We build welding and cutting cells and sell them through dealers in lots of one or two. We need a six-axis industrial robot arm that carries a laser head or a TIG torch along an accurate path. It has to reach a large part from one place, and to swing its tool overhead to a second table behind it, so that one part is loaded while the other is worked.

The arm stands on the floor in a shop with spatter and grinding dust, at 5 to 40 °C, for two shifts a day. Our control cabinet stands beside it and supplies the drives. The arm must meet ISO 10218-1 and hold its pose when the power fails. It arrives assembled and is set down by hoist. A dealer's fitter must be able to renew its wiring with the arm on its floor bolts, and find its zero positions again without measuring equipment.

| Item | Target or limit |
|---|---|
| Yearly volume | 300 |
| Payload | 20 kg, centre of mass up to 80 mm ahead of the tool face and 80 mm off its axis |
| Reach, base axis to wrist centre | 1,664 mm |
| Reach behind the base axis, base not turned | at least 1,000 mm |
| Turn of the base | at least ±150° |
| Speed | at least 160°/s at the three main axes, 350°/s at the wrist axes |
| Repeatability | ±0.1 mm |
| Mass | at most 355 kg |
| Supply and installed motor power | 200 V three-phase, 7,900 W |
| Floor | four M16 bolts on a 300 mm square |
| Tool face | ISO 9409-1-80-6-M8 |
| Factory cost without cabinet | at most EUR 18,000 |

---

**Loads that the brief sets**

The tool's centre of mass can lie 211 mm from the wrist centre: 195 mm ahead and 80 mm aside. That is 41 N m at J4 and J5, and 16 N m at J6. With the arm stretched, the sum of m·r² about the base axis is about 180 kg m². Link masses here are estimates.

**1. A rod takes the forearm's overhang past the shoulder**

The links are 185 mm forward to the shoulder, 760 mm of lower arm, then 150 mm up and 750 mm along the forearm. With the lower arm 70° forward, the wrist centre is at 185 + 760 sin 70° + √(750² + 150²) = 1,664 mm.

In that pose the weight at the elbow and the arm's own weight put (111 kg × 0.714 m + 67 kg × 0.357 m) × 9.81 = 1,010 N m on the shoulder.

- In a plain serial arm, tool, wrist, forearm and elbow housing add about 320 N m of overhang. Even without the weight of a rod and lever, the shoulder drive would hold about as much as here, and the elbow drive's reaction, up to 1,960 N m, would pull it off the path whenever the forearm starts or stops.
- A rod that drives the forearm from the turret keeps that moment off the shoulder, but reaches a dead point when forearm and lower arm are in line. The forearm then can't swing overhead.

So a passive rod runs from a fork on the turret to a lever at the elbow and keeps the lever's attitude constant. The elbow motor turns the forearm against the lever. The overhang goes into the turret, and the forearm still passes overhead.

**2. The lever tilts 5° to share out the rod's leverage**

The lever is 280 mm between centres. Tilted 5°, it leaves the rod 118 mm of leverage at both ends of J2's travel, 70° forward and 60° back. Level, it would have 96 mm at the forward end. J3's peak of 1,960 N m makes 1,960 / 0.118 = 16.6 kN in the rod. Its 49 × 34 mm shank lies 20 mm off the line of the pins, so 10 MPa of direct stress comes with 25 MPa of bending. An emergency stop's 3,920 N m doubles that to 70 MPa, against a yield of at least 220 MPa for ductile iron. Taper rollers in pairs take the play out of its eyes.

**3. Drives within 7.9 kW**

| Axis | Motor | Ratio | Motor speed at axis speed | Rated torque |
|---|---|---|---|---|
| J1 | 2.5 kW | 119.5 | 3,884 rpm at 195°/s | 1,100 N m |
| J2 | 3 kW | 121 | 3,832 rpm at 190°/s | 1,225 N m |
| J3 | 1.5 kW | 121 | 3,630 rpm at 180°/s | 690 N m |
| J4 | 0.3 kW | 75 | 5,000 rpm at 400°/s | 52 N m |
| J5 | 0.3 kW | 75 | 5,000 rpm at 400°/s | 51 N m |
| J6 | 0.3 kW | 50 | 5,000 rpm at 600°/s | 33 N m |

J1 carries no weight in torque; its 3,000 N m peak gives 3,000 / 180 = 17 rad/s² at full stretch, the motor's own inertia left aside. J3 holds the 320 N m overhang. With the wrist's own weight, J4 and J5 hold about 44 N m.

J1 to J3 have cycloidal reducers whose main bearings also carry the links. The wrist has strain-wave units. Play in the J5 and J6 belts is divided by 50 at the joint. One motor type serves all three wrist axes, which keeps cost and dealers' stock down.

**4. Wrist motors in the forearm, wires through J4**

Motors behind the elbow would need concentric shafts and more gears in the tool's path. Instead the J5 and J6 motors lie across the forearm, 195 and 295 mm behind the wrist centre. Only wires pass J4, through a 28 mm bore. J6's drive crosses J5 through a pair of stock mitre gears, so the controller must cancel the coupled turn.

**5. Iron below the elbow, aluminium beyond**

Base, turret, fork, lower arm, rod and lever are ductile iron, which is over twice as stiff as aluminium in the same section. Elbow housing, forearm and wrist body are A356-T6, because their weight loads every axis below. The turret's column is hollow with 8 mm walls. The iron still costs us the mass limit. To shed the 43 kg above it, at least 43 / (1 − 2.7 / 7.1) = 69 kg of iron must become aluminium, so before release base and turret have to be recast in A356-T6, at more cost, and their mass, stiffness, threads (those for the lifting eyes too), seats under screw heads and hold on the J1 stop worked out again. The model's base and turret are still the iron ones.

**6. Cables inside the joints**

An outside loop at the base would catch on fixtures and collect spatter. The trunk rises through J1 in a 62 mm bore, where loose wires twist 290° per metre. J2 is crossed in a closed conduit. At J3 the forearm sweeps past everything outside, so two 10 mm harnesses roll inside the lower arm's large head. Their lanes are 103 mm between floors, which allows an inner radius of 41 mm. The lay may bend them more tightly, so they need a flex test.

**7. Stops that spend themselves**

J2 and J3 end on urethane buffers. At J1 a dowelled dog meets a mild steel finger at ±171°. A full-speed overrun holds ½ × 180 × 3.4² ≈ 1,040 J, without the share of motor and gears, and bends the finger. Whether finger and buffers stop their axes from full speed must be worked out before release, then tried. The finger is bolted in from outside the base, so a fitter renews it in place.

An emergency stop puts up to 3,920 N m through J3's hub. Six M12 screws hold each end at 40 mm radius, counted at 45 kN each of the 72 kN that class 12.9 allows. On bare steel, with a friction of 0.15, they would grip with only 6 × 45 kN × 0.040 m × 0.15 = 1,620 N m. J3's carrier could then slip across the whole 0.19 mm play of its dowels, which sit at 52.5 mm radius: 0.19 / 52.5 = 0.0036 rad, or 0.2°. At the wrist centre that is 765 mm × 0.0036 = 2.8 mm, and the hub's closer dowels at the lever could add 765 mm × 0.02 / 42 = 0.4 mm.

So diamond-coated friction shims, 0.1 mm thick, hold the hub at both ends: one at the reducer, cut clear of the O-rings, and one on each face of the preload shim at the lever. At a friction of 0.5 the grip is 6 × 45 kN × 0.040 m × 0.5 = 5,400 N m. It is to be tested, and J3's zero is still checked after such a stop.

**Making, at 300 a year**

- Large links: sand castings, with only their seats, faces and holes machined. They need draft, cored rooms and openings for the cores.
- Turret cover, head cover and brackets: laser cut, then folded or rolled.
- Cable and motor covers: moulded ABS, with openings that draw from the rim. The outlet hood and mouth cap are sintered PA12.
- Hub, pins and cable tubes: turned, and ground where bearings or seals sit. The wrist's small cross shaft is turned and its key seats milled, without grinding.
- Gears: hobbed, case-hardened and ground.
- Bought: motors with brake and encoder, reducers, mitre gears, bearings, seals, belts, buffers, friction shims and connectors.

**Assembly**

1. Bolt the J1 reducer and stop dog under the turret, lower them on to the base, then fit the J1 stop, cable tube and motor.
2. Add the J2 reducer and motor, the fork and the lower arm.
3. Fit hub, lever and rod, then the elbow with its J3 and J4 drives. The hub's friction shims go in new, between degreased faces.
4. Bolt on the forearm, then the wrist and tool flange.
5. Pull in the harnesses, fit the J5 and J6 motors and belts, fill with grease and close the covers.

**Service**

The trunk's lower clamp sits on a bracket that comes out through the socket plate's opening, so the harness is renewed with the arm on its bolts. Each joint has a notch on both sides; a 6 mm pin lying in both marks zero. Three M16 threads in the turret take lifting eyes.

**Check against the brief**

| Target | Verdict |
|---|---|
| 300 a year | Not yet shown: the processes suit it, but there is no capacity plan |
| 20 kg at its offsets | Met for holding: 1,010 N m against 1,225 at J2, 320 against 690 at J3, 44 against 52 at J4 and 51 at J5, 16 against 33 at J6; moving it at speed is to be tested |
| Reach 1,664 mm | Met, at J2 70° forward |
| 1,000 mm behind | Met: 1,238 mm at J2 60° back |
| Base ±150° | Met: ±170° |
| Speeds | Motor speeds suffice: at least 180°/s against 160 with up to 3,884 of 4,500 rpm, and 400°/s against 350 with 5,000 of 6,000 rpm; torque falls above rated speed, so to be tested loaded |
| ±0.1 mm | To be tested, also after emergency stops: J3's hub has 5,400 N m of grip against 3,920. J2's carrier has no dowels and grips with 9 × 45 kN × 0.0625 m × 0.15 = 3,800 N m; its emergency-stop torque must be worked out, and shims or dowels added if it is higher |
| 355 kg | Missed: the links add up to about 398 kg |
| 200 V, 7,900 W | Met: 7,900 W |
| Floor and tool faces | Met: four 18 mm holes for M16 on a 300 mm square; six M8 threads and an 8 mm dowel hole on an 80 mm circle |
| Dust, spatter, temperature, two shifts | To be tested |
| ISO 10218-1, holding without power | Brakes on all six motors; to be tested |
| Hoist, wiring and zeros | Provided for; to be tried by a fitter |
| EUR 18,000 | Not costed; sand castings, the shared wrist motor and stock mitre gears serve it |

Trade-offs that we accept:

- A J1 overrun costs a finger.
- A few casting edges that the chamfer mill can't reach are scraped by hand.
- The aluminium links go out for ageing.

design.py (build123d, millimetres) builds the pieces and their assembly, and ends with product, the parts list, where each made piece names the folder of its shop programs. Its other words: bodies: what moves as one, the first standing still; joins: how the copies of a body hold; joints: a tree, each at 0 in the pose drawn; loops: pins that close a linkage; couples: gears, screws, belts and cables; order: each copy with the way it comes from, and how far; show: about six seconds of the product at work; stands: false if it is held, hung or bolted down; mounted: what a wall, door or bench holds; yearly: how many are made in a year; spec: the ratings, loads, sizes and flows of such a product; drives: what moves each axis; tools: tool points with their payload; unit: two parts of one bought reducer or screw; harnesses: wires and cables with their ends, holds and runs, cut to length; tolerances: datums, sizes and fits that matter, by piece. Part 1 of 5:

FILE: design.py
"""Six-axis industrial arm, 20 kg payload, 1664 mm reach, with a parallel rod anchored to the turret."""
import math
from functools import cache
from typing import NamedTuple

from build123d import *


def on_x(x, y=0, z=0, way=1):
    return Plane((x, y, z), x_dir=(0, 1, 0), z_dir=(way, 0, 0))


def on_y(y, x=0, z=0, way=1):
    return Plane((x, y, z), x_dir=(1, 0, 0), z_dir=(0, way, 0))


def on_z(z, x=0, y=0, way=1):
    return Plane((x, y, z), x_dir=(1, 0, 0), z_dir=(0, 0, way))


def polar(r, degrees, about=(0, 0)):
    return about[0] + r * math.cos(math.radians(degrees)), about[1] + r * math.sin(math.radians(degrees))


def tangent(r, degrees, y, way=1, above=0):
    """A face across y on a circle of the side view, its x axis along the circle."""
    (x, z), (run, rise) = polar(r, degrees), polar(1, degrees + 90)
    return Plane((x, y, z + above), x_dir=(run, 0, rise), z_dir=(0, way, 0))


def radial(r, degrees, y, above=0):
    """A face that looks outward from a circle of the side view, its x axis along y."""
    (x, z), (out, up) = polar(r, degrees), polar(1, degrees)
    return Plane((x, y, z + above), x_dir=(0, 1, 0), z_dir=(out, 0, up))


def ring(circle_d, count, first=0):
    return tuple(polar(circle_d / 2, first + 360 * k / count) for k in range(count))


def square(u, v):
    return ((u / 2, v / 2), (-u / 2, v / 2), (-u / 2, -v / 2), (u / 2, -v / 2))


class Holes(NamedTuple):
    """A pattern of like holes in a face, whose normal points out of the metal."""
    face: Plane
    at: tuple
    d: float
    depth: float
    kind: str = "drill"  # drill, tap or ream
    through: bool = True
    sink: tuple = (0, 0)  # counterbore: diameter, depth
    fine: float = 0  # pitch, if not coarse

    @property
    def pitch(self):
        return self.fine or PITCH[self.d]

    @property
    def drill_d(self):
        return self.d - self.pitch if self.kind == "tap" else round(self.d) - (0.2 if self.d < 13 else 0.5) if self.kind == "ream" else self.d

    @property
    def drill_depth(self):
        return self.depth + (3 * self.pitch if self.kind == "tap" else 1.5 if self.kind == "ream" else 0)


class Seat(NamedTuple):
    """A stepped bore: (diameter, depth) from its face inward."""
    face: Plane
    steps: tuple
    through: bool = False
    fit: int = 0  # the step that is bored or ground to size
    ramp: bool = False  # an O-ring slides into that step


class Notch(NamedTuple):
    """A round-bottomed zero notch in a rim, from a face inward; the face's x axis points out of the rim."""
    face: Plane
    length: float


class Motor(NamedTuple):
    frame: float
    flange_t: float
    pilot: tuple  # this and brake, encoder, shaft: diameter, length
    bolts: tuple
    bolt: int
    stator_l: float
    brake: tuple
    encoder: tuple
    shaft: tuple
    shoulder: float
    end_screw: int


class Cycloid(NamedTuple):
    """Lengths count from the carrier's face."""
    carrier: tuple  # diameter, length, bore
    case: tuple  # this and flange: diameter, from, to
    flange: tuple
    case_bolts: tuple
    case_bolt: int
    carrier_bolts: tuple
    carrier_bolt: int
    input_from: float
    port: tuple = ()  # where grease passes through the carrier


class Sheet(NamedTuple):
    """A flat web, corners counter-clockwise, with flanges {edge: outline (along, up)} folded up square."""
    t: float
    r: float
    web: tuple
    flanges: dict


def taps(face, at, d, depth, through=False, fine=0):
    return Holes(face, at, d, depth, "tap", through, fine=fine)


def clear(face, at, screw, depth, sunk=0):
    return Holes(face, at, CLEARANCE[screw], depth, sink=(COUNTERBORE[screw], sunk) if sunk else (0, 0))


def plug_tap(face, depth, through=False, at=((0, 0),)):
    return taps(face, at, PLUG_D, depth, through, PLUG_PITCH)


def zero_notch(face, rim_r, degrees, length=10):
    return Notch(Plane(face.location * Rot(0, 0, degrees) * Pos(rim_r - 1, 0)), length)


def drafted(length):
    return length * math.tan(math.radians(DRAFT))


def pilot(d):
    """The H7 seat that centres a motor or a gear on its h6 spigot."""
    return d + H7


def register(d):
    """The milled seat that only places a link on a reducer's output."""
    return d + (0.1 if d <= 120 else 0.15)


def ramp_rise(length):
    return length * math.tan(math.radians(RAMP_ANGLE))


def o_ring_step(spigot):
    """The step at a seat's mouth, where a flange squeezes the O-ring round its spigot."""
    return math.ceil(spigot) + 2 * O_RING_GROOVE[0], O_RING_GROOVE[1]


# ---- Standards and shop practice
PITCH = {3: 0.5, 4: 0.7, 5: 0.8, 6: 1, 8: 1.25, 10: 1.5, 12: 1.75, 16: 2, 20: 2.5}
CLEARANCE = {3: 3.4, 4: 4.5, 5: 5.5, 6: 6.6, 8: 9, 10: 11, 12: 13.5, 16: 17.5}  # ISO 273 medium
COUNTERBORE = {3: 6.5, 4: 8, 5: 10, 6: 11, 8: 15, 10: 18, 12: 20, 16: 26}
CAP_HEAD = {3: (5.5, 2.5), 4: (7, 3), 5: (8.5, 4), 6: (10, 5), 8: (13, 6), 10: (16, 8), 12: (18, 10), 16: (24, 14)}  # ISO 4762: head, key
BUTTON_HEAD = {5: (9.5, 2.75, 3), 8: (14, 4.4, 5)}  # ISO 7380: head, its height, key
KEY = {10: (3, 1.2), 12: (4, 1.5), 14: (5, 2), 22: (6, 2.5), 35: (10, 3)}  # DIN 6885 by shaft: width, height over the shaft
CENTRE = ((0, 0),)
DRAFT, STOCK, LEAD_IN = 1, 3, 0.5
SHUT_OFF, INSIDE_R, SCREW_WELL_D = 3, 1.25, 11  # of mouldings: lean of an opening's edges, round between walls, well for an M5 head
FIT, SLIDE, LOOSE = 0.03, 0.06, 0.13  # play of ground, turned and milled fits
H7, H6 = 0.02, 0.01  # a fitted bore lies this far over its size, and its spigot this far under
TIGHT, PIN_GRIP, CUP_GRIP = 0.01, 0.04, 0.06  # interference of ball bearings' inner rings, rod pins and taper cups
DOWEL_OVER, DOWEL_PRESS, DOWEL_SLIP = 0.01, -0.02, 0.03  # over the nominal size: an m6 dowel, the reamer for the hole that holds it, and for the one that it slides into
DOWEL_POSITION = 0.02  # zone of a reamed dowel hole, from its face and pilot
RAMP_ANGLE, O_RING_RAMP = 20, 3  # lead-ins for O-rings and, to DIN 3760, for lips
PLUG_D, PLUG_PITCH, PLUG_L, PLUG_BOSS_D, GREASE_WAY_D = 10, 1, 8, 22, 8.5  # DIN 906
DRILL_POINT = 140
NOTCH_W = 6  # each joint has a notch on both sides, cut with its seats; at zero a 6 mm gauge pin lies in both
GASKET_T, GASKET_GAP = 1.5, 1.2  # as cut and as squeezed

# ---- Axes
SHOULDER_X, SHOULDER_Z, LOWER_ARM_L, ELBOW_RISE, FOREARM_L, WRIST_L = 185, 525, 760, 150, 750, 115
LEVER_L, LEVER_TILT = 280, 5
PIN_X, PIN_Z = polar(LEVER_L, 180 - LEVER_TILT)
ELBOW_Z = SHOULDER_Z + LOWER_ARM_L
FORK_EYE = (SHOULDER_X + PIN_X, SHOULDER_Z + PIN_Z)

# ---- Motors and reducers
J1_MOTOR = Motor(130, 12, (110, 6), ring(145, 4, 45), 8, 150, (104, 34), (84, 30), (22, 58), 8, 8)
J2_MOTOR = Motor(176, 18, (114.3, 6), ring(200, 4, 45), 12, 186, (140, 36), (90, 34), (35, 70), 8, 8)
J3_MOTOR = J1_MOTOR._replace(stator_l=112, brake=(104, 26), encoder=(84, 26))
WRIST_MOTOR = Motor(60, 7, (50, 3), ring(70, 4, 45), 5, 56, (56, 26), (50, 22), (14, 30), 5, 5)
SOCKET_H, SOCKET_BACK, SMALL_SOCKET = 14, 20, (12, 9, 18)
J1_PORT_R, J1_PORT_AT, J2_PORT_R, PORT_RING_D = 115, 140, 35, 16
J1_RV = Cycloid((260, 98, 74), (284, 10, 90), (347, 40, 70), ring(316, 12, 15), 12, ring(220, 9), 16, 70, (polar(J1_PORT_R, J1_PORT_AT),))
J2_RV = Cycloid((160, 80, 56), (186, 7, 72), (221, 24, 46), ring(204, 12, 15), 10, ring(125, 9), 12, 42, ((0, -J2_PORT_R),))
J3_RV = Cycloid((134, 74, 40), (160, 6, 66), (189, 20, 40), ring(174, 12, 15), 8, ring(80, 6), 12, 14)
O_RING_CORD, O_RING_GROOVE, O_RING_AT, CARRIER_RING_D, HUB_RING_D = 3, (4, 2.4), 10, 84, 45
J4_CASE_BOLTS, J4_OUT_BOLTS, J4_GEAR_BOLTS = ring(132, 8, 22.5), ring(70, 8), ring(57, 4, 45)
J5_CASE_BOLTS, J5_OUT_BOLTS = ring(96, 8, 22.5), ring(42, 8, 22.5)
J6_CASE_BOLTS, J6_OUT_BOLTS = ring(82, 8, 22.5), ring(34, 6)
J4_SPIGOT_D, J4_FLANGE_D, J4_FLANGE_T, J4_OUT_D = 122, 142, 18, 110
DOWEL, J4_DOWEL, J4_DOWEL_AT = (10, 30), (6, 16), ((48, 0),)
J5_SPIGOT_D, J5_FLANGE_D, J5_FLANGE_T, J5_OUT_D = 86, 107, 10, 63
J6_SPIGOT_D, J6_FLANGE_D, J6_FLANGE_T, J6_OUT_D = 72, 93, 10, 56

# ---- Bearings and seals: bore, outside, width
GEAR_BEARING, HUB_BEARING, ROD_BEARING = (90, 115, 13), (110, 150, 25), (30, 55, 17)
WRIST_BEARING, SHAFT_BEARING = (40, 62, 12), (12, 28, 8)
J1_SEAL, HUB_SEAL, ROD_SEAL, J4_SEAL = (70, 90, 10), (125, 150, 12), (38, 55, 7), (35, 47, 7)

# ---- Cable clamps and glands, by the bundle that they grip
TRUNK_D, ARM_BUNDLE_D, WRIST_BUNDLE_D, J4_BUNDLE_D, TWIN_PITCH = 17, 21.5, 9, 6.5, 10
TWIN_W = WRIST_BUNDLE_D + TWIN_PITCH  # the elbow's and the wrist's harness lie side by side
CLAMP_L, CLAMP_WALL, CLAMP_SPAN = 16, 4, 8
HEAD_CLAMP_R, HEAD_CLAMP_AT, CHEEK_CLAMP_R, CHEEK_CLAMP_AT = 121, 175, 125.5, 137
GLAND_D, GLAND_PITCH, GLAND_H = 32, 1.5, 24  # its hole passes the plugs
HEAVY_WASHER = {4: (4.3, 12, 1.6), 6: (6.4, 17, 3), 20: (21, 44, 8)}  # DIN 7349

# ---- Base (origin: J1 on the floor)
FOOT, FOOT_T, FOOT_R = 386, 26, 40
DATUM, DATUM_H, SIDE_DATUM_X, FRONT_DATUM_W = 199, 20, (-142, 92), 156
DRUM_D, DRUM_H, DRUM_BORE, DRUM_TAPER = 392, 170, 360, 2  # the sides of the foot run up it as four flats
DECK_Z, DECK_TOP, DECK_BOSS_D, DECK_BOSS_Z, J1_Z, CELLAR_D = 60, 76, 280, 86, 82, 352
DUCT_X, DUCT_W, DUCT_FLOOR = -200, 140, 10
BOX_X, BOX_W, BOX_Z, BOX_WALL = -327, 198, (4, 121), 6
# The trunk is clamped to a bracket behind the box; this slides into the duct, and is screwed on through the socket plate's opening
BASE_CLAMP = on_z(48, -152, way=-1)
TRUNK_BRACKET_AT = Pos(DUCT_X, 0, BASE_CLAMP.origin.Z)
TRUNK_BRACKET = Sheet(3, 3, ((3, -24), (58, -24), (58, 24), (3, 24)), {3: ((0, 25), (None, 25))})
TRUNK_BRACKET_TAPS = taps(on_x(DUCT_X, 0, 69, -1), ring(28, 2), 6, 13)
FLOOR_HOLES = Holes(on_z(FOOT_T), square(300, 300), 18, FOOT_T, sink=(32, 5))
BASE_SEAT = Seat(on_z(DECK_BOSS_Z), ((register(J1_RV.carrier[0]), DECK_BOSS_Z - J1_Z), (J1_SEAL[0], DECK_BOSS_Z - DECK_Z)), True)
TUBE_SEAT = Seat(on_z(DECK_Z, way=-1), ((104, 1), (o_ring_step(J1_SEAL[0])[0], 1 + O_RING_GROOVE[1])))
J1_CARRIER_HOLES = clear(on_z(DECK_Z, way=-1), J1_RV.carrier_bolts, 16, J1_Z - DECK_Z, 1)
TUBE_TAPS = taps(on_z(DECK_Z + 1, way=-1), ring(90, 4, 45), 5, 11)
BOX_MID = sum(BOX_Z) / 2
BOX_TAPS = taps(on_x(DUCT_X, 0, BOX_MID, -1), square(164, 44), 6, 13)
EARTH_WASHER = (6.4, 11, 0.7)
EARTH_TAP = taps(on_x(DUCT_X, -50, 86, -1), CENTRE, 6, 12)
DRAIN_R, DRAIN_Z = 195, 66  # J1's grease leaves under the reducer
J1_DRAIN = plug_tap(Plane((*polar(DRAIN_R, J1_PORT_AT), DRAIN_Z), x_dir=(0, 0, 1), z_dir=(*polar(1, J1_PORT_AT), 0)), 12)
J1_DRAIN_WAY = Holes(J1_DRAIN.face, CENTRE, GREASE_WAY_D, DRAIN_R - J1_PORT_R, through=False)
J1_PORT = Holes(on_z(J1_Z, *J1_RV.port[0]), CENTRE, 10, J1_Z - DRAIN_Z + 4.5, through=False)
# J1's stop is a mild steel finger that reaches in through the drum's far side, and is renewed from outside. Its pads take a slow run-on;
# an overrun at full speed and reach (1050 J) bends it by 18 degrees at about 60 kN, half of what the turret's dowelled dog bears
J1_STOP_AT, STOP_Z, STOP_TIP, STOP_SEAT_Y, STOP_ROOT_R = 171, 78, 146, 230, 10
STOP_FINGER_T, STOP_BAR, STOP_CUSHION = 20, (140, 40, 32), (26, 18, 3)
STOP_BOSS, STOP_BOSS_Y, STOP_WINDOW = (-84, 84, 64, 114), 240, (-40, 40, 73, 103)
J1_STOP_TAPS = taps(on_y(STOP_SEAT_Y, 0, STOP_Z + STOP_BAR[2] / 2), ring(112, 2), 12, 24)
J1_STOP_HOLES = clear(on_y(STOP_BAR[1], 0, STOP_BAR[2] / 2), J1_STOP_TAPS.at, 12, STOP_BAR[1])
DOG_R, DOG_W, DOG_STEPS, DOG_FILLET = 157, 28, ((106, 10), (58, 22), (20, 42)), 2  # ears, shoulder and tooth: length, height
DOG_PLAN = tuple((u, side * v, DOG_FILLET) for side in (1, -1) for u, v in ((DOG_W / 2, 20), (6, DOG_STEPS[0][0] / 2), (-DOG_W / 2, DOG_STEPS[0][0] / 2))[::side])
DOG_SEAT = Plane((0, -DOG_R, J1_Z + J1_RV.flange[1]), x_dir=(0, -1, 0), z_dir=(0, 0, -1))
DOG_BOLTS = tuple(at for at in J1_RV.case_bolts if at[1] > DOG_R - DOG_W / 2)
DOG_HOLES = clear(on_z(DOG_STEPS[0][1], -DOG_R), tuple(at[::-1] for at in DOG_BOLTS), J1_RV.case_bolt, DOG_STEPS[0][1])
DOG_DOWEL = (16, 30)  # one dowel under the tooth takes the shear, and the two screws have play
DOG_DOWEL_HOLE = Holes(on_z(0, way=-1), CENTRE, DOG_DOWEL[0] + DOWEL_PRESS, 14, "ream", False)
J1_DOWEL_HOLE = Holes(Plane(Pos(0, 0, -J1_Z) * DOG_SEAT.location), CENTRE, DOG_DOWEL[0] + DOWEL_SLIP, 18, "ream", False)  # the reducer is ordered with it

# ---- Connector box, its plate, the battery board and its lid
BOX_PANEL, BOX_FLANGE_T, BOX_POST = (-320, -208, 26, 114), 10, 18
BOX_END_X = DUCT_X - GASKET_GAP
BOX_HOLES = clear(on_x(BOX_END_X, 0, BOX_MID), BOX_TAPS.at, 6, BOX_FLANGE_T - GASKET_GAP)
PLATE_TAPS = taps(on_x(BOX_X, 0, BOX_MID, -1), square(178, 95), 5, 12)
PLATE, PLATE_T, SOCKETS_Y, SOCKET_CUT, SOCKET_BOLTS = (196, 113), 4, (-22, 46), (34, 64), square(32, 83)  # size 10B bulkhead cut-out
BOARD_X, BOARD, BOARD_BOLTS, BOARD_LIFT, BOARD_WINDOW = -281, (60, 110, 1.6), square(50, 100), 8, (40, 88)
CELL_HOLDER_HOLES = ((-8.5, -34), (8.5, -34))
BOARD_TAPS = taps(on_z(BOX_Z[1], BOARD_X), BOARD_BOLTS, 3, 8, True)
LID, LID_WALL = (90, 194, 65), 2.5
LID_TAPS = taps(on_z(BOX_Z[1], BOARD_X), ring(140, 2, 90), 5, 8, True)
BOX_ROOM = (BOX_W - 2 * BOX_WALL, BOX_Z[1] - BOX_Z[0] - 2 * BOARD_TAPS.depth)
BOX_WINDOW, PLATE_WINDOW = (DUCT_W, BOX_ROOM[1] - 2, 10), (BOX_ROOM[0] + 8 - 2 * BOX_POST, BOX_ROOM[1], 3)
LID_ISLAND, LID_REBATE = (80, 184, 3), (10, 2)  # the lid's sponge gasket lies round an island, in a rebate: width, depth
LID_GASKET, LID_GASKET_T = (92, 197, 8), 3

# ---- Turret (origin: J1 on the floor)
SPIGOT_Z, SPIGOT_D = J1_Z + J1_RV.flange[2], 346
RIM_D, RIM_Z, DOME_R, DOME_Z, DECK_FACE = 436, (172, 196), 168, 246, 252
J1_MODULE, J1_GEAR_TEETH, J1_PINION_TEETH = 2, 96, 28
J1_MOTOR_Y = J1_MODULE * (J1_GEAR_TEETH + J1_PINION_TEETH) / 2
J1_GEAR_Z, J1_GEAR_W, GEAR_BEARING_Z, PINION_WAY_D = 194, 18, 214, 70
GEAR_ROOM = ((0, 140), (138, 140), (139, 186, 4), (150, 196, 6), (144, 232, 28), (70, 232, 5), (68, GEAR_BEARING_Z), (0, GEAR_BEARING_Z))
RING_D, RING_Y, MOTOR_BOSS, J2_MOTOR_Y, J2_Y = 250, (-88, 10), 190, 65, -102
COLUMN_X, COLUMN_WALL, COLUMN_BLEND = 58, 8, 5
COLUMN = ((190, 210, -52, 54, 50), (260, 212, -56, 54, 50), (320, 230, -68, 54, 46), (370, 254, -79, 50, 36),
          (420, 281, -83, 40, 24), (465, 293, -83, 30, 14))  # height, front, near side, far side, nose radius
# The column is hollow up to a saddle under J2's ring, with a boss behind each of the trunk cover's screws
SADDLE_R, COLUMN_ROOF, COLUMN_BOSS_D = 130, (430, 418), 14  # roof: behind and before the saddle
WELL, WELL_Z, WELL_WALL, WELL_STEP_X, WEB_Z = (-200, 170, -86, 52), 340, 8, -38, 430
WELL_POCKET, WELL_POCKET_Z = (-192, -164, -78, 22, 8), 202  # cores out the well's floor behind the dome
WEB_BEAD = (14, 80, -87, -45, 476)
MOTOR_PAD = (-68, 68, J1_MOTOR_Y + 68, J1_MOTOR_Y - 68)  # this and the fork's pad: sides, outer end, end of the cut
FORK_PAD, COVER_RIB = (-108, 78, -216, -101), (-182.5, -173, -240, -80, 320)
COVER_SEAT = (-89, 198)  # inner and lower edge of the rib's milled face
HOOD_BOLTS = ((-184, 36), (-104, 38), (-62, -74))
TURRET_CLAMP = Plane((39, 9, 477), x_dir=(0, 0, 1), z_dir=(-1, 0, 0))
TRUNK_FACE = Plane((COLUMN_X - 2, 0, DOME_Z + 1), x_dir=(0, 0, 1), z_dir=(-1, 0, 0))  # the column's back
TRUNK_COVER = ((0, -43, 43, 99, 30), (218, -13, 31, 48, 14))  # at its foot and top: height, sides, depth, corner
TRUNK_COVER_TAPS = taps(TRUNK_FACE, ((140, -34), (168, 42)), 5, 10)  # above the well's wall
TRUNK_FOOT_TAP, TRUNK_FOOT_T = taps(on_z(DOME_Z + 7, -56), CENTRE, 5, 9), 3.5  # upright, so that drill and driver come from above
J2_MARK_R, J2_MARK_W = 127.5, 48  # the flats for J2's zero marks
SHOULDER_CLAMP = Plane((66, 34, 574), x_dir=(1, 2, 1.9), z_dir=(-2, 0.05, 1))
J1_CASE_SEAT = Seat(on_z(SPIGOT_Z, way=-1), ((pilot(J1_RV.case[0]), 24),), ramp=True)
# The gear bearing's outer ring slides in, and floats 0.5 off the floor
GEAR_SEAT = Seat(on_z(GEAR_BEARING_Z, way=-1), ((pilot(GEAR_BEARING[1]), GEAR_BEARING[2] + 0.5), (104, 16), (J1_SEAL[1], 26), (76, DOME_Z - GEAR_BEARING_Z)), True)
J1_MOTOR_SEAT = Seat(on_z(DECK_FACE, 0, J1_MOTOR_Y), (o_ring_step(J1_MOTOR.pilot[0]), (pilot(J1_MOTOR.pilot[0]), 7)), fit=1)
J2_CASE_SEAT = Seat(on_y(RING_Y[0], SHOULDER_X, SHOULDER_Z, -1), ((J2_RV.flange[0] + 2, 32), (pilot(J2_RV.case[0]), 60)), fit=1, ramp=True)
J2_MOTOR_SEAT = Seat(on_y(J2_MOTOR_Y, SHOULDER_X, SHOULDER_Z), (o_ring_step(J2_MOTOR.pilot[0]), (pilot(J2_MOTOR.pilot[0]), 16)), True, 1)
J1_CASE_TAPS = taps(J1_CASE_SEAT.face, J1_RV.case_bolts, 12, 24)
J1_MOTOR_TAPS = taps(J1_MOTOR_SEAT.face, J1_MOTOR.bolts, 8, 15)
J2_CASE_TAPS = taps(J2_CASE_SEAT.face.offset(-32), J2_RV.case_bolts, 10, 21)
J2_MOTOR_TAPS = taps(J2_MOTOR_SEAT.face, J2_MOTOR.bolts, 12, 25)
FORK_TAPS = taps(on_z(DECK_FACE, -13, -160), square(146, 76), 12, 26)
FORK_DOWELS = Holes(FORK_TAPS.face, ring(146, 2), DOWEL[0], DOWEL[1] / 2, "ream", False)
HOOD_TAPS = taps(on_z(WELL_Z), HOOD_BOLTS, 5, 12)
COVER_TAPS = taps(on_x(COVER_RIB[0], -178, 264, -1), square(100, 84), 5, COVER_RIB[1] - COVER_RIB[0] + 1.5, True)
J1_PLUGS = plug_tap(on_z(DOME_Z), 16, True, ((-90, 72), (90, 72)))  # inlet and vent
J2_PLUGS = (plug_tap(on_z(SHOULDER_Z + MOTOR_BOSS / 2, SHOULDER_X, 30), 12, True), plug_tap(on_y(41, SHOULDER_X, 417), 12))  # vent and drain
J2_DRAIN_WAY = Holes(J2_PLUGS[1].face, CENTRE, GREASE_WAY_D, 49, through=False)
# Three DIN 580 M16 eyebolts, fitted only for the lift, carry the turret with its reducer, or the whole robot on upright slings at J2 = -10 and J3 = 180
LIFT_BOSS_D, LIFT_SEAT_D = 38, 40
LIFT_TAPS = (taps(on_z(216, -140), ring(270, 2, 90), 16, 28), taps(on_z(SHOULDER_Z + 156, SHOULDER_X), CENTRE, 16, 28))
TURRET_LEAD_TAPS = taps(on_x(WELL[0] - 1.5, -17, 300, -1), ring(40, 2), 6, WELL_WALL + 1.5, True)  # for the tool's leads, as on arm, elbow and forearm
ZERO_PAD_W = 18
J1_NOTCHES = (zero_notch(on_z(DRUM_H), RIM_D / 2, 90), zero_notch(on_z(RIM_Z[0], way=-1), RIM_D / 2, -90))

# ---- Turret covers
COVER_Y, COVER_DEPTH, COVER_NOTCH = -250, 147, 51
TURRET_COVER = Sheet(1.5, 1.5, ((-84, 199), (181, 199), (181, 340), (-14, 340), (-123, 295)), {  # seen from inside
    1: ((0, COVER_DEPTH), (None, COVER_DEPTH)),
    2: ((0, COVER_DEPTH), (115, COVER_DEPTH), (115, COVER_NOTCH), (None, COVER_NOTCH)),
    3: ((0, COVER_NOTCH), (36, COVER_NOTCH), (36, COVER_DEPTH), (None, COVER_DEPTH)),
    4: ((0, COVER_DEPTH), (40, COVER_DEPTH), (None, 86))})
COVER_FOOT, COVER_BROW = (Vector(-u, -200, z) for u, z in TURRET_COVER.web[::4])
COVER_LUG = Plane(0.7 * COVER_FOOT + 0.3 * COVER_BROW, x_dir=(0, 1, 0), z_dir=(COVER_BROW - COVER_FOOT).rotate(Axis.Y, 90)).offset(TURRET_COVER.r)
COVER_LUG_TAP = taps(COVER_LUG, CENTRE, 5, 10)
OUTLET_AT, OUTLET, OUTLET_FLANGE, OUTLET_BOLTS = (-12, 328), (32, 36, 45), (47, 3), ((-7, -15), (7, -15))
OUTLET_BORE, OUTLET_BEND = 16, 19  # the tool's leads turn up through the hood; a stopper shuts it until they are fitted
HOOD, HOOD_H = (-204, -40, -92, 56), 24

# ---- Rod fork (origin: J1 on the floor), rod (origin: lower pin) and pins
PIN_FACE_Y, ROD_Y, SLOT_W, FORK_BACK_Y, EYE_R = -258, -203, 56, -148, 48
FORK_LEG, FORK_FOOT, FORK_FOOT_T, FORK_SLOPE = (-62, 43, -192, -116), (-104, 78, -214, -104), 22, -52
FORK_OUTLINE = ((FORK_LEG[0], DECK_FACE + 5), (FORK_LEG[1], DECK_FACE + 5), (FORK_LEG[1], 470, 5), (16, 476, 40))
FORK_POCKET = ((-50, 290, 8), (30, 290, 8), (30, 462, 40), (-22, 494, 25), (-72, 470, 4), (-50, 444, 25))
FORK_RAMP, FORK_POCKET_Y, SLOT_DEPTH = (78, 150), -160, 60
PEG_AT, PEG_BOSS_D, PEG_Z, PEG, BUFFER = (-24, -110), 62, (440, 516), (48, 30), (34, 18)
PIN_HEAD, PIN_THREAD, SPACER_L = (46, 6), 20, 9
PIN_SLOT = (4, 3)  # holds the pin while its nut is drawn to 300 N m
CONE_GAP = SLOT_W - 2 * (SPACER_L + ROD_BEARING[2])  # a spacer, ground to suit, sets the preload and carries the nut's force past the rollers
FORK_PIN_SEAT = Seat(on_y(PIN_FACE_Y, *FORK_EYE, -1), ((PIN_HEAD[0] + 1, PIN_HEAD[1]), (ROD_BEARING[0], 30)), True)
FORK_SLEEVE_SEAT = Seat(on_y(FORK_BACK_Y, *FORK_EYE), ((ROD_SEAL[0], 30),), True)
FORK_HOLES = clear(on_z(DECK_FACE, -13, -160, -1), FORK_TAPS.at, 12, FORK_FOOT_T)
FORK_DOWEL_HOLES = Holes(FORK_HOLES.face, FORK_DOWELS.at, 10, FORK_FOOT_T, "ream")
PEG_TAP = taps(on_z(PEG_Z[1], *PEG_AT), CENTRE, 10, 22)
ROD_EYE_R, ROD_EYE_W, ROD_W, ROD_T, ROD_FLARE = 46, 54, 50, 34, 105
ROD_SEATS = tuple(Seat(on_y(ROD_Y + way * ROD_EYE_W / 2, 0, z, way), ((ROD_BEARING[1] - CUP_GRIP, 25), (49, 29)), True) for way in (-1, 1) for z in (0, LOWER_ARM_L))
ROD_PLUGS = tuple(plug_tap(radial(ROD_EYE_R, degrees, ROD_Y, z), 10.5) for z, degrees in ((0, 190), (0, 250), (LOWER_ARM_L, 170), (LOWER_ARM_L, 110)))  # inlets and vents
ROD_WAYS = tuple(Holes(plug.face, CENTRE, 2, 22) for plug in ROD_PLUGS)

# ---- Lower arm (origin: J2)
ARM_Y, ARM_X, ARM_PARTING, ARM_WEB_Y, ARM_WALL = (-180, -43), (-48, 89), -120, -93, 7
FOOT_D, FOOT_FACE_Y, HEAD_D, HEAD_Y, COLLAR_D, COLLAR_Y = 222, -90, 296, (-148, -63), 214, -158
HEAD_FRONT = polar(HEAD_D / 2, -8, (0, LOWER_ARM_L))
ARM_OUTLINE = ((-76, 0), (ARM_X[1], 0), (ARM_X[1], 465, 200), (*polar(130, -98, HEAD_FRONT), 200), HEAD_FRONT, (-100, 760), (-120, 680), (-52, 612, 70),
               (ARM_X[0], 480), (ARM_X[0], 222, 60), (-76, 146, 20))
ARM_SWEEP, HEAD_CROWN = (475, 605), (62, 175)
NECK_RIB, COLLAR_PAD = ((90, 545), (122, 545, 2), (132, 650), (90, 650)), (101, 108, 42)  # pad: radius, angle, diameter
RIB_BEVEL, RIB_BEVEL_L = ((-14, 1), (4, -8), (4, 1)), 92  # on its far edge: J4's drum passes it while the front buffer takes its stroke
ARM_RECESS, RECESS_D, RECESS_Y = ((-54, 0), (84, 0), (60, 114, 22), (-20, 132, 60), (-54, 130, 14)), 168, -152
TOE_LEAN, TOE_REACH, TOE_OFFSET, TOE_Y = 18, 124, 108, -148
TOE = ((20, 60), (50, TOE_REACH, 12), (134, TOE_REACH, 10), (150, 84, 25), (112, 20))  # across, along the buffer
TOE_FACE = Plane(Vector(TOE_OFFSET, TOE_Y, -TOE_REACH).rotate(Axis.Y, TOE_LEAN), x_dir=(0, 1, 0), z_dir=Vector(0, 0, -1).rotate(Axis.Y, TOE_LEAN))
BUFFER_FACES, BUFFER_BOSS_D = (TOE_FACE, on_x(146, ARM_PARTING, 662), on_x(-57, ARM_PARTING, 557, -1)), 44
BUFFER_TAPS = tuple(taps(face, CENTRE, 8, 15) for face in BUFFER_FACES)
STRIKER_LEAN, STRIKER_Y = 62, -123  # a lug on the arm's back lies flat on the fork's buffer when the arm leans back this far
STRIKER = ((30, 0), (-14, 0, 12), (-46, 64), (30, 64))  # across and above the buffer's face
J2_CARRIER_SEAT = Seat(on_y(FOOT_FACE_Y), ((190, 7), (register(J2_RV.carrier[0]), FOOT_FACE_Y - J2_Y)))
CAP_SEAT = Seat(on_y(RECESS_Y, way=-1), ((156, 27),))
J2_CARRIER_HOLES = clear(on_y(J2_Y), J2_RV.carrier_bolts, 12, 23)
J2_INLET = plug_tap(on_y(J2_Y - J2_CARRIER_HOLES.depth, 0, J2_PORT_R, -1), J2_CARRIER_HOLES.depth, True)  # under the cap
HEAD_SEATS = (Seat(on_y(COLLAR_Y, 0, LOWER_ARM_L, -1), ((HUB_BEARING[1] - CUP_GRIP, 38), (140, 56)), True),
              Seat(on_y(HEAD_Y[1], 0, LOWER_ARM_L), ((HUB_BEARING[1] - CUP_GRIP, 39),)))
HATCH, GLAND_PLATE, HATCH_X, HATCH_Z = (124, 175, 12), (124, 120, 12), sum(ARM_X) / 2, (146, 442)
ARM_WINDOWS, ARM_WINDOW_W = ((171, 256), (277, 424)), 80
GLAND_PLATE_TAPS = taps(on_y(ARM_Y[1], HATCH_X, HATCH_Z[0] + GLAND_PLATE[1] / 2), square(100, 94), 5, ARM_WALL + 2, True)
HATCH_TAPS = taps(on_y(ARM_Y[1], HATCH_X, HATCH_Z[1] - HATCH[1] / 2), square(100, 149), 5, ARM_WALL + 2, True)
GLAND_PLATE_HOLES, HATCH_HOLES = (clear(on_z(HATCH[2]), holes.at, 5, HATCH[2], 5) for holes in (GLAND_PLATE_TAPS, HATCH_TAPS))
GLAND_TAP = taps(on_z(HATCH[2], -18, -22), CENTRE, GLAND_D, HATCH[2], True, GLAND_PITCH)
ARM_PAD_Y = -160  # two pads behind the hatch
NECK_CLAMP = Plane((HATCH_X, ARM_PAD_Y, 404), x_dir=(0, 0, 1), z_dir=(0, 1, 0))
ARM_EARTH_TAP = taps(on_y(ARM_PAD_Y, HATCH_X + 25, 292), CENTRE, 6, 11)
HATCH_PAD_TOP, HEAD_ROOM = 520, (85, 140, -142)  # the cable loops' room: radii, floor
HEAD_CLAMP = tangent(HEAD_CLAMP_R, HEAD_CLAMP_AT, -133, above=LOWER_ARM_L)
LOOP_RIB, RIB_EDGES, RIB_GAP = (102, 109), (-90, -85), 12  # ribs on arm and elbow that the loops roll on; the arm's leaves a gap (degrees) for the clamp
DIVIDER, DIVIDER_H, HEAD_LANES, LANE_R = (122, 127), 20, (-75, 150), 6  # a low rib gives each loop a round-bottomed lane: radii, height, degrees
GUIDE_Y = -104  # edge of the wall that keeps the loops out of the neck
# Where no loop rolls, a thick floor and a deck box the bearing boss to the neck, and the harnesses pass between them
BRIDGE, BRIDGE_FLOOR, BRIDGE_WEB, FLOOR_RUN_OUT = (188, 290), -134, 7, 540  # degrees; y; degrees of end wall; height in the neck
BOSS_RIBS, BOSS_RIB_T = range(-55, 166, 30), 8
NECK_REBATE = (2, 526)  # front and floor of the room that the elbow's wall turns into
# The upper half of the head's rim is a cover, let in flush; the loops are laid and clamped through the windows under it
HEAD_SEAM, HEAD_COVER_R, HEAD_COVER_T, HEAD_COVER_Y, REBATE_MILL_D = 9, 145.5, 2, (-141, -63.5), 20
HEAD_REBATE_Y = HEAD_COVER_Y[0] - 0.5
HEAD_LAND, HEAD_WINDOW_Y, HEAD_WINDOW_R = 6, (-128, -76), 12  # degrees of rim under each end of the cover
HEAD_WINDOWS = ((HEAD_LAND, 87), (93, 180 - HEAD_LAND))  # degrees from the seam; the rim beyond them is whole, as the felt's track
HEAD_COVER_BOLTS = ((HEAD_LAND / 2, -100), (90, -134.5), (180 - HEAD_LAND / 2, -100))  # degrees from the seam, y
HEAD_COVER_TAPS = tuple(taps(radial(HEAD_COVER_R, HEAD_SEAM + degrees, y, LOWER_ARM_L), CENTRE, 5, 6.5, True) for degrees, y in HEAD_COVER_BOLTS)
HUB_PLUG = plug_tap(radial(HEAD_D / 2, 215, -107, LOWER_ARM_L), 12)  # feeds the hub's bearings through a spoke; old grease leaves under the outer lip
HUB_WAY = Holes(HUB_PLUG.face, CENTRE, GREASE_WAY_D, (HEAD_D - HEAD_SEATS[0].steps[1][0]) / 2)
HEAD_FELT, FELT_TRACK = (281, 291, 4), on_y(HEAD_COVER_Y[1], 0, LOWER_ARM_L)  # an oiled felt ring on the elbow's cheek shuts the loops' room
ARM_FLOOR_Z = 142
ARM_DRAIN = Holes(on_x(-77, ARM_PARTING, ARM_FLOOR_Z + 2, -1), CENTRE, 5, 40)
ARM_LEAD_TAPS = tuple(taps(on_x(ARM_X[0] - 10, ARM_PARTING, z, -1), ring(40, 2, 90), 6, 10) for z in (300, 460))
J2_NOTCHES = (zero_notch(J2_CASE_SEAT.face, J2_MARK_R, 0), zero_notch(J2_CARRIER_SEAT.face, J2_MARK_R, 0))
J3_MARK_R, J3_MARK_AT = 153, 201  # J3 is zeroed against the lower arm, after J2
CAP_D, CAP_RISE = 164, 12
CAP_ROOT_R = (INSIDE_R, 0.7)  # at the skirt's root: inside, and outside within the seat's lead-in
CAP_GROOVE, CAP_BARB, CAP_FINGER = (159, 12, 17), 0.8, 18  # groove: diameter, from, to; finger: degrees

# ---- Lever and hub (origin: J3)
DISC_D, DISC_Y, HUB_Y, HUB_BEARINGS_Y, J3_Y = 208, (-185, -160), -149, (-145, -77), -60
LEVER_BACK_Y = ROD_Y - SLOT_W / 2
LEVER_PLAN = ((-135, PIN_Z - EYE_R, 300), (32, -54), (78, 20), (4, 101))
LEVER_SIDE = ((-340, PIN_FACE_Y), (-132, PIN_FACE_Y, 150), (90, -198), (90, -170), (-86, -170), (-128, LEVER_BACK_Y, 50), (-340, LEVER_BACK_Y))
LEVER_HIP = 40
LEVER_CORE = (((-150, -10), (5, -15, 8), (18, 20, 8), (-45, 68, 8), (-150, 64)), ((20, -188), (20, -206), (-85, -234, 30), (-130, -205), (-130, -188)))
LEVER_PIN_SEAT = FORK_PIN_SEAT._replace(face=on_y(PIN_FACE_Y, PIN_X, PIN_Z, -1))
SHIM_D, SHIM_T = 108, 1  # the pack between hub and lever; its middle shim is ground to suit, and sets the preload of the hub's bearings
GRIP_T = 0.1  # diamond-coated friction shims, on both faces of that shim and at J3's carrier, keep the hub from slipping in an emergency stop
LEVER_HUB_SEAT = Seat(on_y(HUB_BEARINGS_Y[0]), ((pilot(HUB_BEARING[0]), HUB_BEARINGS_Y[0] - HUB_Y + SHIM_T),))
HUB_BOLTS, HUB_L = ring(80, 6, 30), J3_Y - HUB_Y - GRIP_T
LEVER_TAPS = taps(on_y(HUB_Y - SHIM_T), HUB_BOLTS, 12, 21)
SEAL_RAMP = 7.5
# Three hardened dowels at each end of the hub can carry J3's emergency-stop torque, 3920 N m, alone if the friction shims slip
LEVER_DOWELS = Holes(LEVER_TAPS.face, ring(84, 3), DOWEL[0] + DOWEL_PRESS, DOWEL[1] / 2, "ream", False)
CARRIER_DOWELS = Holes(on_z(HUB_L), ring(105, 3, 11), DOWEL[0] + DOWEL_PRESS, 12, "ream", False)
HUB_HOLES = clear(on_z(HUB_L), HUB_BOLTS, 12, HUB_L, 57)
HUB_TAPS = taps(on_z(HUB_L), J3_RV.carrier_bolts, 12, 24)
BOLT_RING, BOLT_RING_SEAT = (14, 2), (18, 1.5)  # an O-ring round each carrier screw, whose hole is open to J3's grease
BOLT_RING_SEATS = HUB_TAPS._replace(sink=BOLT_RING_SEAT)
HUB_DOWEL_HOLES = Holes(on_z(0, way=-1), LEVER_DOWELS.at, DOWEL[0] + DOWEL_SLIP, 17, "ream", False)
J3_DOWEL_HOLES = Holes(on_z(0, way=-1), tuple((u, -v) for u, v in CARRIER_DOWELS.at), DOWEL[0] + 0.2, 20, through=False)  # ordered with the reducer; the play covers their position
SHIM_HOLES = (clear(on_z(SHIM_T), HUB_BOLTS, 12, SHIM_T), clear(on_z(SHIM_T), LEVER_DOWELS.at, DOWEL[0], SHIM_T))
CARRIER_GRIP = (54, 122, GRIP_T)  # lies round the hub's O-ring, and its holes clear the bolts' O-rings
CARRIER_GRIP_HOLES = tuple(Holes(on_z(GRIP_T), at, d + 0.5, GRIP_T) for at, d in ((HUB_TAPS.at, BOLT_RING_SEAT[0]), (CARRIER_DOWELS.at, DOWEL[0])))

# ---- Elbow housing (origin: J3)
CHEEK_D, CHEEK_Y, GEARCASE_D, GEARCASE_Y, J3_MOTOR_Y = HEAD_D - 4, (J3_Y, -44), 204, 24, 38
ELBOW_WALL = ((-30, 120), (60, 0), (140, -12), (171, 20, 25), (175, 227), (14, 227), (14, 180, 25))
EAR_RECESS = Seat(on_y(J3_Y, 157, 26, -1), ((16, 4),))
ELBOW_NECK, NECK_Y = ((20, 70), (60, -64), (158, 36, 30), (170, 40), (170, 113), (60, 113, 20)), 23  # solid, as it takes the forearm's swing
J4_X, J4_D, J4_SEAT_X = (158, 251), 228, 211
CREST_H = 135
CREST, CREST_W = ((170, 100), (243, 100), (243, 130), (220, CREST_H), (170, CREST_H)), 54
CREST_TAPS = taps(on_z(ELBOW_RISE + CREST_H, 195), square(28, 30), 8, 14)  # seat for a wire feeder or the tool's leads
MARK_W, MARK_R, KEEL_W, KEEL_R = 44, 122, 32, 131
J4_MODULE, J4_GEAR_TEETH, J4_PINION_TEETH, J4_GEAR_X, J4_GEAR_W = 1, 115, 46, 175, 12
J4_MOTOR_Z = ELBOW_RISE + J4_MODULE * (J4_GEAR_TEETH + J4_PINION_TEETH) / 2
J3_CASE_SEAT = Seat(on_y(J3_Y, way=-1), ((J3_RV.flange[0] + 2, 40), (pilot(J3_RV.case[0]), 68), (140, 76), (pilot(J3_MOTOR.pilot[0]), J3_MOTOR_Y - J3_Y)), True, 1, True)
J3_RING_SEAT = Seat(on_y(J3_MOTOR_Y), (o_ring_step(J3_MOTOR.pilot[0]),))
J3_CASE_TAPS = taps(J3_CASE_SEAT.face.offset(-40), J3_RV.case_bolts, 8, 23)
J3_MOTOR_TAPS = taps(on_y(J3_MOTOR_Y), J3_MOTOR.bolts, 8, 15)
J4_CASE_SEAT = Seat(on_x(J4_SEAT_X, 0, ELBOW_RISE), ((pilot(J4_SPIGOT_D), 14),), True)
J4_SEAL_SEAT = Seat(on_x(J4_X[0] + 11, 0, ELBOW_RISE), ((J4_SEAL[1], 8), (39, 11)), True)
PINION_ROOM_D, PINION_NOOK = 58, (24, 4)  # the nook clears the pinion's screw
J4_MOTOR_SEAT = Seat(on_x(J4_X[0], 0, J4_MOTOR_Z, -1), ((pilot(WRIST_MOTOR.pilot[0]), 11),), True)
J4_CASE_TAPS = taps(J4_CASE_SEAT.face, J4_CASE_BOLTS, 5, 14, True)
J4_MOTOR_TAPS = taps(J4_MOTOR_SEAT.face, WRIST_MOTOR.bolts, 5, 13)
ELBOW_CLAMP = on_y(-WRIST_BUNDLE_D / 2 - CLAMP_WALL, 16, ELBOW_RISE + TWIN_PITCH / 2)
CHEEK_CLAMP = tangent(CHEEK_CLAMP_R, CHEEK_CLAMP_AT, CHEEK_Y[1])
DRIVER_HOLES = Holes(tangent(HEAD_CLAMP_R, HEAD_CLAMP_AT, CHEEK_Y[0], -1), ring(TWIN_W + CLAMP_SPAN, 2, 90), 8, CHEEK_Y[1] - CHEEK_Y[0])
# The loops' bed lies 103 from the floor of the head, so each 10 mm harness turns on an inner radius of 41
TROUGH_Y, TROUGH_BACK, TROUGH_FROM, TROUGH_MOUTH = -39, -33, -112, (113, 131)  # floor, its back; degrees
BRACKET_Y, BRACKET_PAD = -42, (32, 160, 175, 227)
BRACKET_TAPS = taps(on_y(BRACKET_Y, 95, 192), ring(48, 2), 6, 12.5)
TOP_BRACKET = Sheet(5, 5, ((156, -222), (131, -222), (131, -181), (59, -181), (59, -227), (6, -227), (-33, -266), (-33, -275), (25, -286), (66, -289), (66, -293),
                           (117, -302), (123.5, -268), (118, -267), (119, -261), (156, -261)), {11: ((0, 27), (None, 27))})
J4_COVER, J4_COVER_AT, POST_L, POSTS_AT = (152, 130, 106), (92, 190), 80, ((46, 184), (140, 184))
J4_COVER_FRAME = Plane((J4_COVER_AT[0], CHEEK_Y[1] + 0.5, J4_COVER_AT[1]), x_dir=(0, 0, -1), z_dir=(0, 1, 0))
POST_TAPS = taps(on_y(BRACKET_Y), tuple((x, -z) for x, z in POSTS_AT), 5, 11)
STOP_LUG, STOP_Y, STOP_SLOPE = ((77, 159, 9), (169, 152, 9), (169, 216, 9), (77, 217, 9)), -140, 7  # meets the lower arm's rear buffer

STOP_PAD, STOP_PAD_Y = ((122, 130.5, 3), (169, 115), (169, 160), (122, 160)), -139  # meets the whole face of the front buffer
STOP_PAD_BACK = (135, 35)  # it slopes back under the lug: from this height, degrees
MOUTH_CAP_T = 4.5  # its roof, under the cheek clamp's screws
J3_NOTCHES = (zero_notch(FELT_TRACK, J3_MARK_R, -J3_MARK_AT), zero_notch(J3_CASE_SEAT.face, J3_MARK_R, J3_MARK_AT))
ELBOW_PLUGS = (*(plug_tap(on_z(way * GEARCASE_D / 2, 0, 12, way), 12) for way in (1, -1)),  # inlet and drain of J3, then of J4
               plug_tap(on_y(J4_D / 2, 183, ELBOW_RISE), 16, True), plug_tap(on_z(ELBOW_RISE - J4_D / 2, 183, way=-1), 16, True))
GREASE_WAYS = tuple(Holes(plug.face, CENTRE, 5, 35) for plug in ELBOW_PLUGS[:2])

# ---- Forearm (origin: wrist centre)
ROOT_X, ROOT_T, BARREL_D, BARREL_X, ROOT_WALL = J4_X[1] + 2 - FOREARM_L, 12, 186, -413, 15
SIDE_Y, SIDE_H, GAP_Y, GAP_X, SPINE_D = 76, 110, 53, -130, (138, 116)
CHEEK_R = {-1: 71, 1: 52}  # near: J5 reducer; far: J6 drive
WELL_H, WELL_X, WELL_FLOOR, CHEEK_FLOOR, FLOOR_T = 84, -382, 55, 62, 8
MOTOR_X, WINDOW = {-1: -195, 1: -295}, (70, 82)
MOTOR_PLATE, PLATE_BOLTS, PLATE_SLOT = (104, 68, 5), square(86, 48), 4
LID_X, LID_Y, LID_H, LID_FLANGE_T, LID_T = -388, 102, 96, 4, 4
SIDE_BOLTS = tuple((x, z) for x in (-370, -110) for z in (-35, 35))
COVER_FACE_X = BARREL_X - 1
ACCESS_D, GAP_WALL = 82, 6  # the core's way out, and a straight driver's way to the J4 screws
HAND_HOLE, HAND_PAD = (52, 90, 4), (64, 118, 6)  # the J4 screws are set and checked here, with the wrist in place
HAND_TAPS, HAND_COVER_T = taps(on_y(96, -450), square(46, 104), 4, 10), 2
SIDE_POST_D, MOTOR_BAY, TIE_BAR_X, TIE_BAR = 13, (-354, -136), -372, (20, 6)
TIE_BAR_TOP = -6
J4_OUT_SEAT = Seat(on_x(ROOT_X, way=-1), ((register(J4_OUT_D), 3), (36, ROOT_WALL)), True)
J4_OUT_HOLES = clear(on_x(ROOT_X + 3, way=-1), J4_OUT_BOLTS, 6, ROOT_WALL - 3)
J4_DOWEL_HOLE = Holes(J4_OUT_HOLES.face, J4_DOWEL_AT, J4_DOWEL[0], J4_OUT_HOLES.depth, "ream")
J5_SEAT_Y = -64
J5_CASE_SEAT = Seat(on_y(-SIDE_Y, way=-1), ((J5_FLANGE_D + 1, SIDE_Y + J5_SEAT_Y), (pilot(J5_SPIGOT_D), SIDE_Y - GAP_Y)), True, 1)
J5_CASE_TAPS = taps(on_y(J5_SEAT_Y, way=-1), J5_CASE_BOLTS, 5, -J5_SEAT_Y - GAP_Y, True)
JOURNAL_D = 63  # the journal has play in it, and centres on its bearing before it is screwed tight
JOURNAL_SEAT = Seat(on_y(CHEEK_FLOOR), ((JOURNAL_D, CHEEK_FLOOR - GAP_Y),), True)
JOURNAL_TAPS = taps(JOURNAL_SEAT.face, ring(72, 4, 45), 4, CHEEK_FLOOR - GAP_Y, True)
MOTOR_PLATE_TAPS = {side: taps(on_y(side * WELL_FLOOR, MOTOR_X[side], 0, side), PLATE_BOLTS, 4, FLOOR_T, True) for side in (-1, 1)}
SIDE_TAPS = {side: taps(on_y(side * SIDE_Y, way=side), SIDE_BOLTS, 4, 12) for side in (-1, 1)}
SIDE_HOLES = clear(on_z(LID_Y - SIDE_Y), SIDE_BOLTS, 4, LID_Y - SIDE_Y, 6.5)
SADDLE_LUGS = ((ROOT_X + 22, 18, 116), (ROOT_X + 52, 10, 113))  # for the torch cable's saddle: start, length, top
SADDLE_TAPS = tuple(taps(on_z(top, x + length / 2), ring(18, 2, 90), d, 2 * d) for (x, length, top), d in zip(SADDLE_LUGS, (6, 5)))
J4_NOTCHES = (zero_notch(on_x(J4_X[1], 0, ELBOW_RISE), MARK_R, 180), zero_notch(J4_OUT_SEAT.face, MARK_R, 180))

# ---- Belts, bevels and wrist (origin: wrist centre)
BELT_PITCH, BELT_W, BELT_T, BELT_Y, BELT_LINE = 5, 9, 1.7, 78, 0.57  # HTD 5M
SMALL_TEETH, LARGE_TEETH = 24, 36
GROOVE_DEPTH, GROOVE_R, GROOVE_FLARE, GROOVE_TIP_R = 2.2, 1.6, 6, 0.5  # HTD 5M groove; flare: degrees a side
PULLEY_Y, PULLEY_RIM, JOURNAL_Y = (75, 77, 88), 6, (34, 66)
BEVEL_MODULE, BEVEL_TEETH, BEVEL_FRONT, BEVEL_BACK, BEVEL_BORE = 1.5, 24, 14, 34, 10
WRIST_Y, WRIST_R, NECK_D, NOSE_D, NOSE_X, J5_OUT_Y, J6_SEAT_X, J6_OUT_X = 51, (54, 46), 86, 102, (63, 100), -32, 80, 97
J5_OUT_SEAT = Seat(on_y(-WRIST_Y, way=-1), ((90, 16), (pilot(J5_OUT_D), WRIST_Y + J5_OUT_Y)), fit=1)
WRIST_FLOOR, THRUST_RING = -27, (26, 55, 1.5)  # a hard ring spreads the J5 screws' force on the aluminium
WRIST_BEARING_SEAT = Seat(on_y(WRIST_Y), ((pilot(WRIST_BEARING[1]), WRIST_BEARING[2] + 1), (56, WRIST_Y - WRIST_FLOOR)))  # the outer ring floats
J5_OUT_HOLES = clear(on_y(WRIST_FLOOR), J5_OUT_BOLTS, 6, WRIST_FLOOR - J5_OUT_Y)
THRUST_RING_HOLES = clear(on_z(THRUST_RING[2]), J5_OUT_BOLTS, 6, THRUST_RING[2])
J6_CASE_SEAT = Seat(on_x(NOSE_X[1]), ((J6_FLANGE_D + 1, NOSE_X[1] - J6_SEAT_X), (pilot(J6_SPIGOT_D), 42), (44, 84)), True, 1)  # the last step passes the mitre gear
J6_CASE_TAPS = taps(on_x(J6_SEAT_X), J6_CASE_BOLTS, 4, 11.5)
WRIST_PLUGS = tuple(plug_tap(on_z(way * sum(WRIST_R) / 2, way=way), 24, True) for way in (-1, 1))
FLANGE_D, FLANGE_T, FLANGE_RECESS = 100, 14, (50, 6)  # ISO 9409-1-80-6-M8
FLANGE_L = WRIST_L - J6_OUT_X
TOOL_TAPS = taps(on_z(FLANGE_L), ring(80, 6), 8, FLANGE_T, True)  # ISO 9409-1-80-6-M8
TOOL_DOWEL = Holes(on_z(FLANGE_L), (polar(40, 90),), 8, FLANGE_T, "ream")  # ISO 9409-1-80-6-M8
FLANGE_HOLES = clear(on_z(FLANGE_L - FLANGE_RECESS[1]), J6_OUT_BOLTS, 5, FLANGE_L - FLANGE_RECESS[1], 5.5)
J5_MARK_R = 58
J5_NOTCHES = (zero_notch(on_y(SIDE_Y), J5_MARK_R, 90, SIDE_Y - GAP_Y + 0.5), zero_notch(on_y(WRIST_Y), J5_MARK_R, 90))
J6_NOTCHES = (zero_notch(J6_CASE_SEAT.face, FLANGE_D / 2 - 2, -30, 5), zero_notch(on_z(FLANGE_L - FLANGE_T, way=-1), FLANGE_D / 2 - 2, 30, 5))


def tip_d(module, teeth):
    return module * (teeth + 2)


def pulley_d(teeth):
    return round(teeth * BELT_PITCH / math.pi - 2 * BELT_LINE, 2)


class Turned(NamedTuple):
    """A lathe piece along z from start: (diameter, up to z) outside and inside."""
    start: float
    outside: tuple
    inside: tuple = ()
    ramp: float = 0  # length of the lead-in for a seal's lip, at the far end


def pin_sizes(grip):
    """Pressed into the lever or fork."""
    return Turned(0, (PIN_HEAD, (ROD_BEARING[0] + PIN_GRIP, LEVER_BACK_Y - PIN_FACE_Y - 1), (ROD_BEARING[0] - H6, grip - 2), (PIN_THREAD, grip + 35)))


def pulley_sizes(teeth, hub_d, bore, hub_y):
    rim, teeth_y, end = (y - hub_y for y in PULLEY_Y)
    return Turned(0, ((hub_d, rim), (round(pulley_d(teeth)) + PULLEY_RIM, teeth_y), (pulley_d(teeth), end)), ((bore, end),))


# ---- Turned pieces
J1_TUBE = Turned(-4, ((100, 0), (J1_SEAL[0] - LOOSE, 189)), ((62, 189),), 6)
J1_TUBE_HOLES = clear(on_z(-4, way=-1), TUBE_TAPS.at, 5, 4)
J1_GEAR = Turned(0, ((tip_d(J1_MODULE, J1_GEAR_TEETH), J1_GEAR_W), (97, 20), (GEAR_BEARING[0] + TIGHT, 33)), ((80, 33),))
J1_GEAR_HOLES = clear(on_z(J1_GEAR_W), ring(116, 6), 8, J1_GEAR_W, 8.5)
J1_PINION = Turned(0, ((40, 30), (tip_d(J1_MODULE, J1_PINION_TEETH), 52)), ((J1_MOTOR.shaft[0], 52),))
J4_GEAR = Turned(0, ((tip_d(J4_MODULE, J4_GEAR_TEETH), J4_GEAR_W),), ((44, J4_GEAR_W),))
J4_GEAR_HOLES = clear(on_z(0, way=-1), J4_GEAR_BOLTS, 4, J4_GEAR_W, 4)
J4_PINION = Turned(0, ((26, 11), (tip_d(J4_MODULE, J4_PINION_TEETH), 26)), ((WRIST_MOTOR.shaft[0], 26),))
J4_TUBE_FLANGE, J4_TUBE_BOLTS = (58, 6.5), ring(48, 3)  # the tube slides into J4's output, and its sunk flange is screwed down on an O-ring
J4_TUBE_RING, J4_TUBE_RING_SEAT = (J4_SEAL[0], 2), (40.5, 1.5)
J4_TUBE = Turned(0.5, (J4_TUBE_FLANGE, (J4_SEAL[0] - FIT, 100)), ((28, 100),), 4.5)
J4_TUBE_HOLES = clear(on_z(J4_TUBE.start, way=-1), J4_TUBE_BOLTS, 3, J4_TUBE_FLANGE[1] - J4_TUBE.start, 3)
ELBOW_HUB = Turned(0, ((HUB_BEARING[0] - H6, HUB_BEARINGS_Y[1] - HUB_Y), (HUB_SEAL[0], HUB_L), (J3_RV.carrier[2] - SLIDE, HUB_L + 4)))
LOWER_GRIP, UPPER_GRIP = FORK_BACK_Y + 2 - PIN_FACE_Y, ROD_Y + SLOT_W / 2 - PIN_FACE_Y
LOWER_PIN, UPPER_PIN = pin_sizes(LOWER_GRIP), pin_sizes(UPPER_GRIP)
SLEEVE_L = SPACER_L + LOWER_GRIP - UPPER_GRIP
PIN_SPACER, PIN_SLEEVE, CONE_SPACER = (Turned(0, ((ROD_SEAL[0] - H6, length),), ((ROD_BEARING[0], length),)) for length in (SPACER_L, SLEEVE_L, CONE_GAP))
MOTOR_PULLEY = pulley_sizes(SMALL_TEETH, 26, WRIST_MOTOR.shaft[0], WELL_FLOOR + WRIST_MOTOR.shoulder)
WRIST_PULLEY, SHAFT_PULLEY = (pulley_sizes(teeth, 18, SHAFT_BEARING[0], JOURNAL_Y[1]) for teeth in (LARGE_TEETH, SMALL_TEETH))
JOURNAL = Turned(JOURNAL_Y[0], ((WRIST_BEARING[0] + TIGHT, WRIST_Y), (46, GAP_Y), (JOURNAL_D - LOOSE, CHEEK_FLOOR), (81, JOURNAL_Y[1])),
                 ((SHAFT_BEARING[1] + H6, 42), (24, 57.9), (SHAFT_BEARING[1] + H6, JOURNAL_Y[1])))  # the outer rings slide, with 0.1 of end play
JOURNAL_HOLES = clear(on_z(JOURNAL_Y[1]), JOURNAL_TAPS.at, 4, JOURNAL_Y[1] - CHEEK_FLOOR)
CROSS_SHAFT = Turned(BEVEL_FRONT + 1, ((BEVEL_BORE - 0.02, BEVEL_BACK), (SHAFT_BEARING[0] + TIGHT, 42), (16, 58), (SHAFT_BEARING[0] + TIGHT, 65.5),
                                       (SHAFT_BEARING[0] - 0.02, PULLEY_Y[2] - 1)))
CROSS_SHAFT_TAPS = (taps(on_z(BEVEL_FRONT + 1, way=-1), CENTRE, 4, 10), taps(on_z(PULLEY_Y[2] - 1), CENTRE, 5, 11))
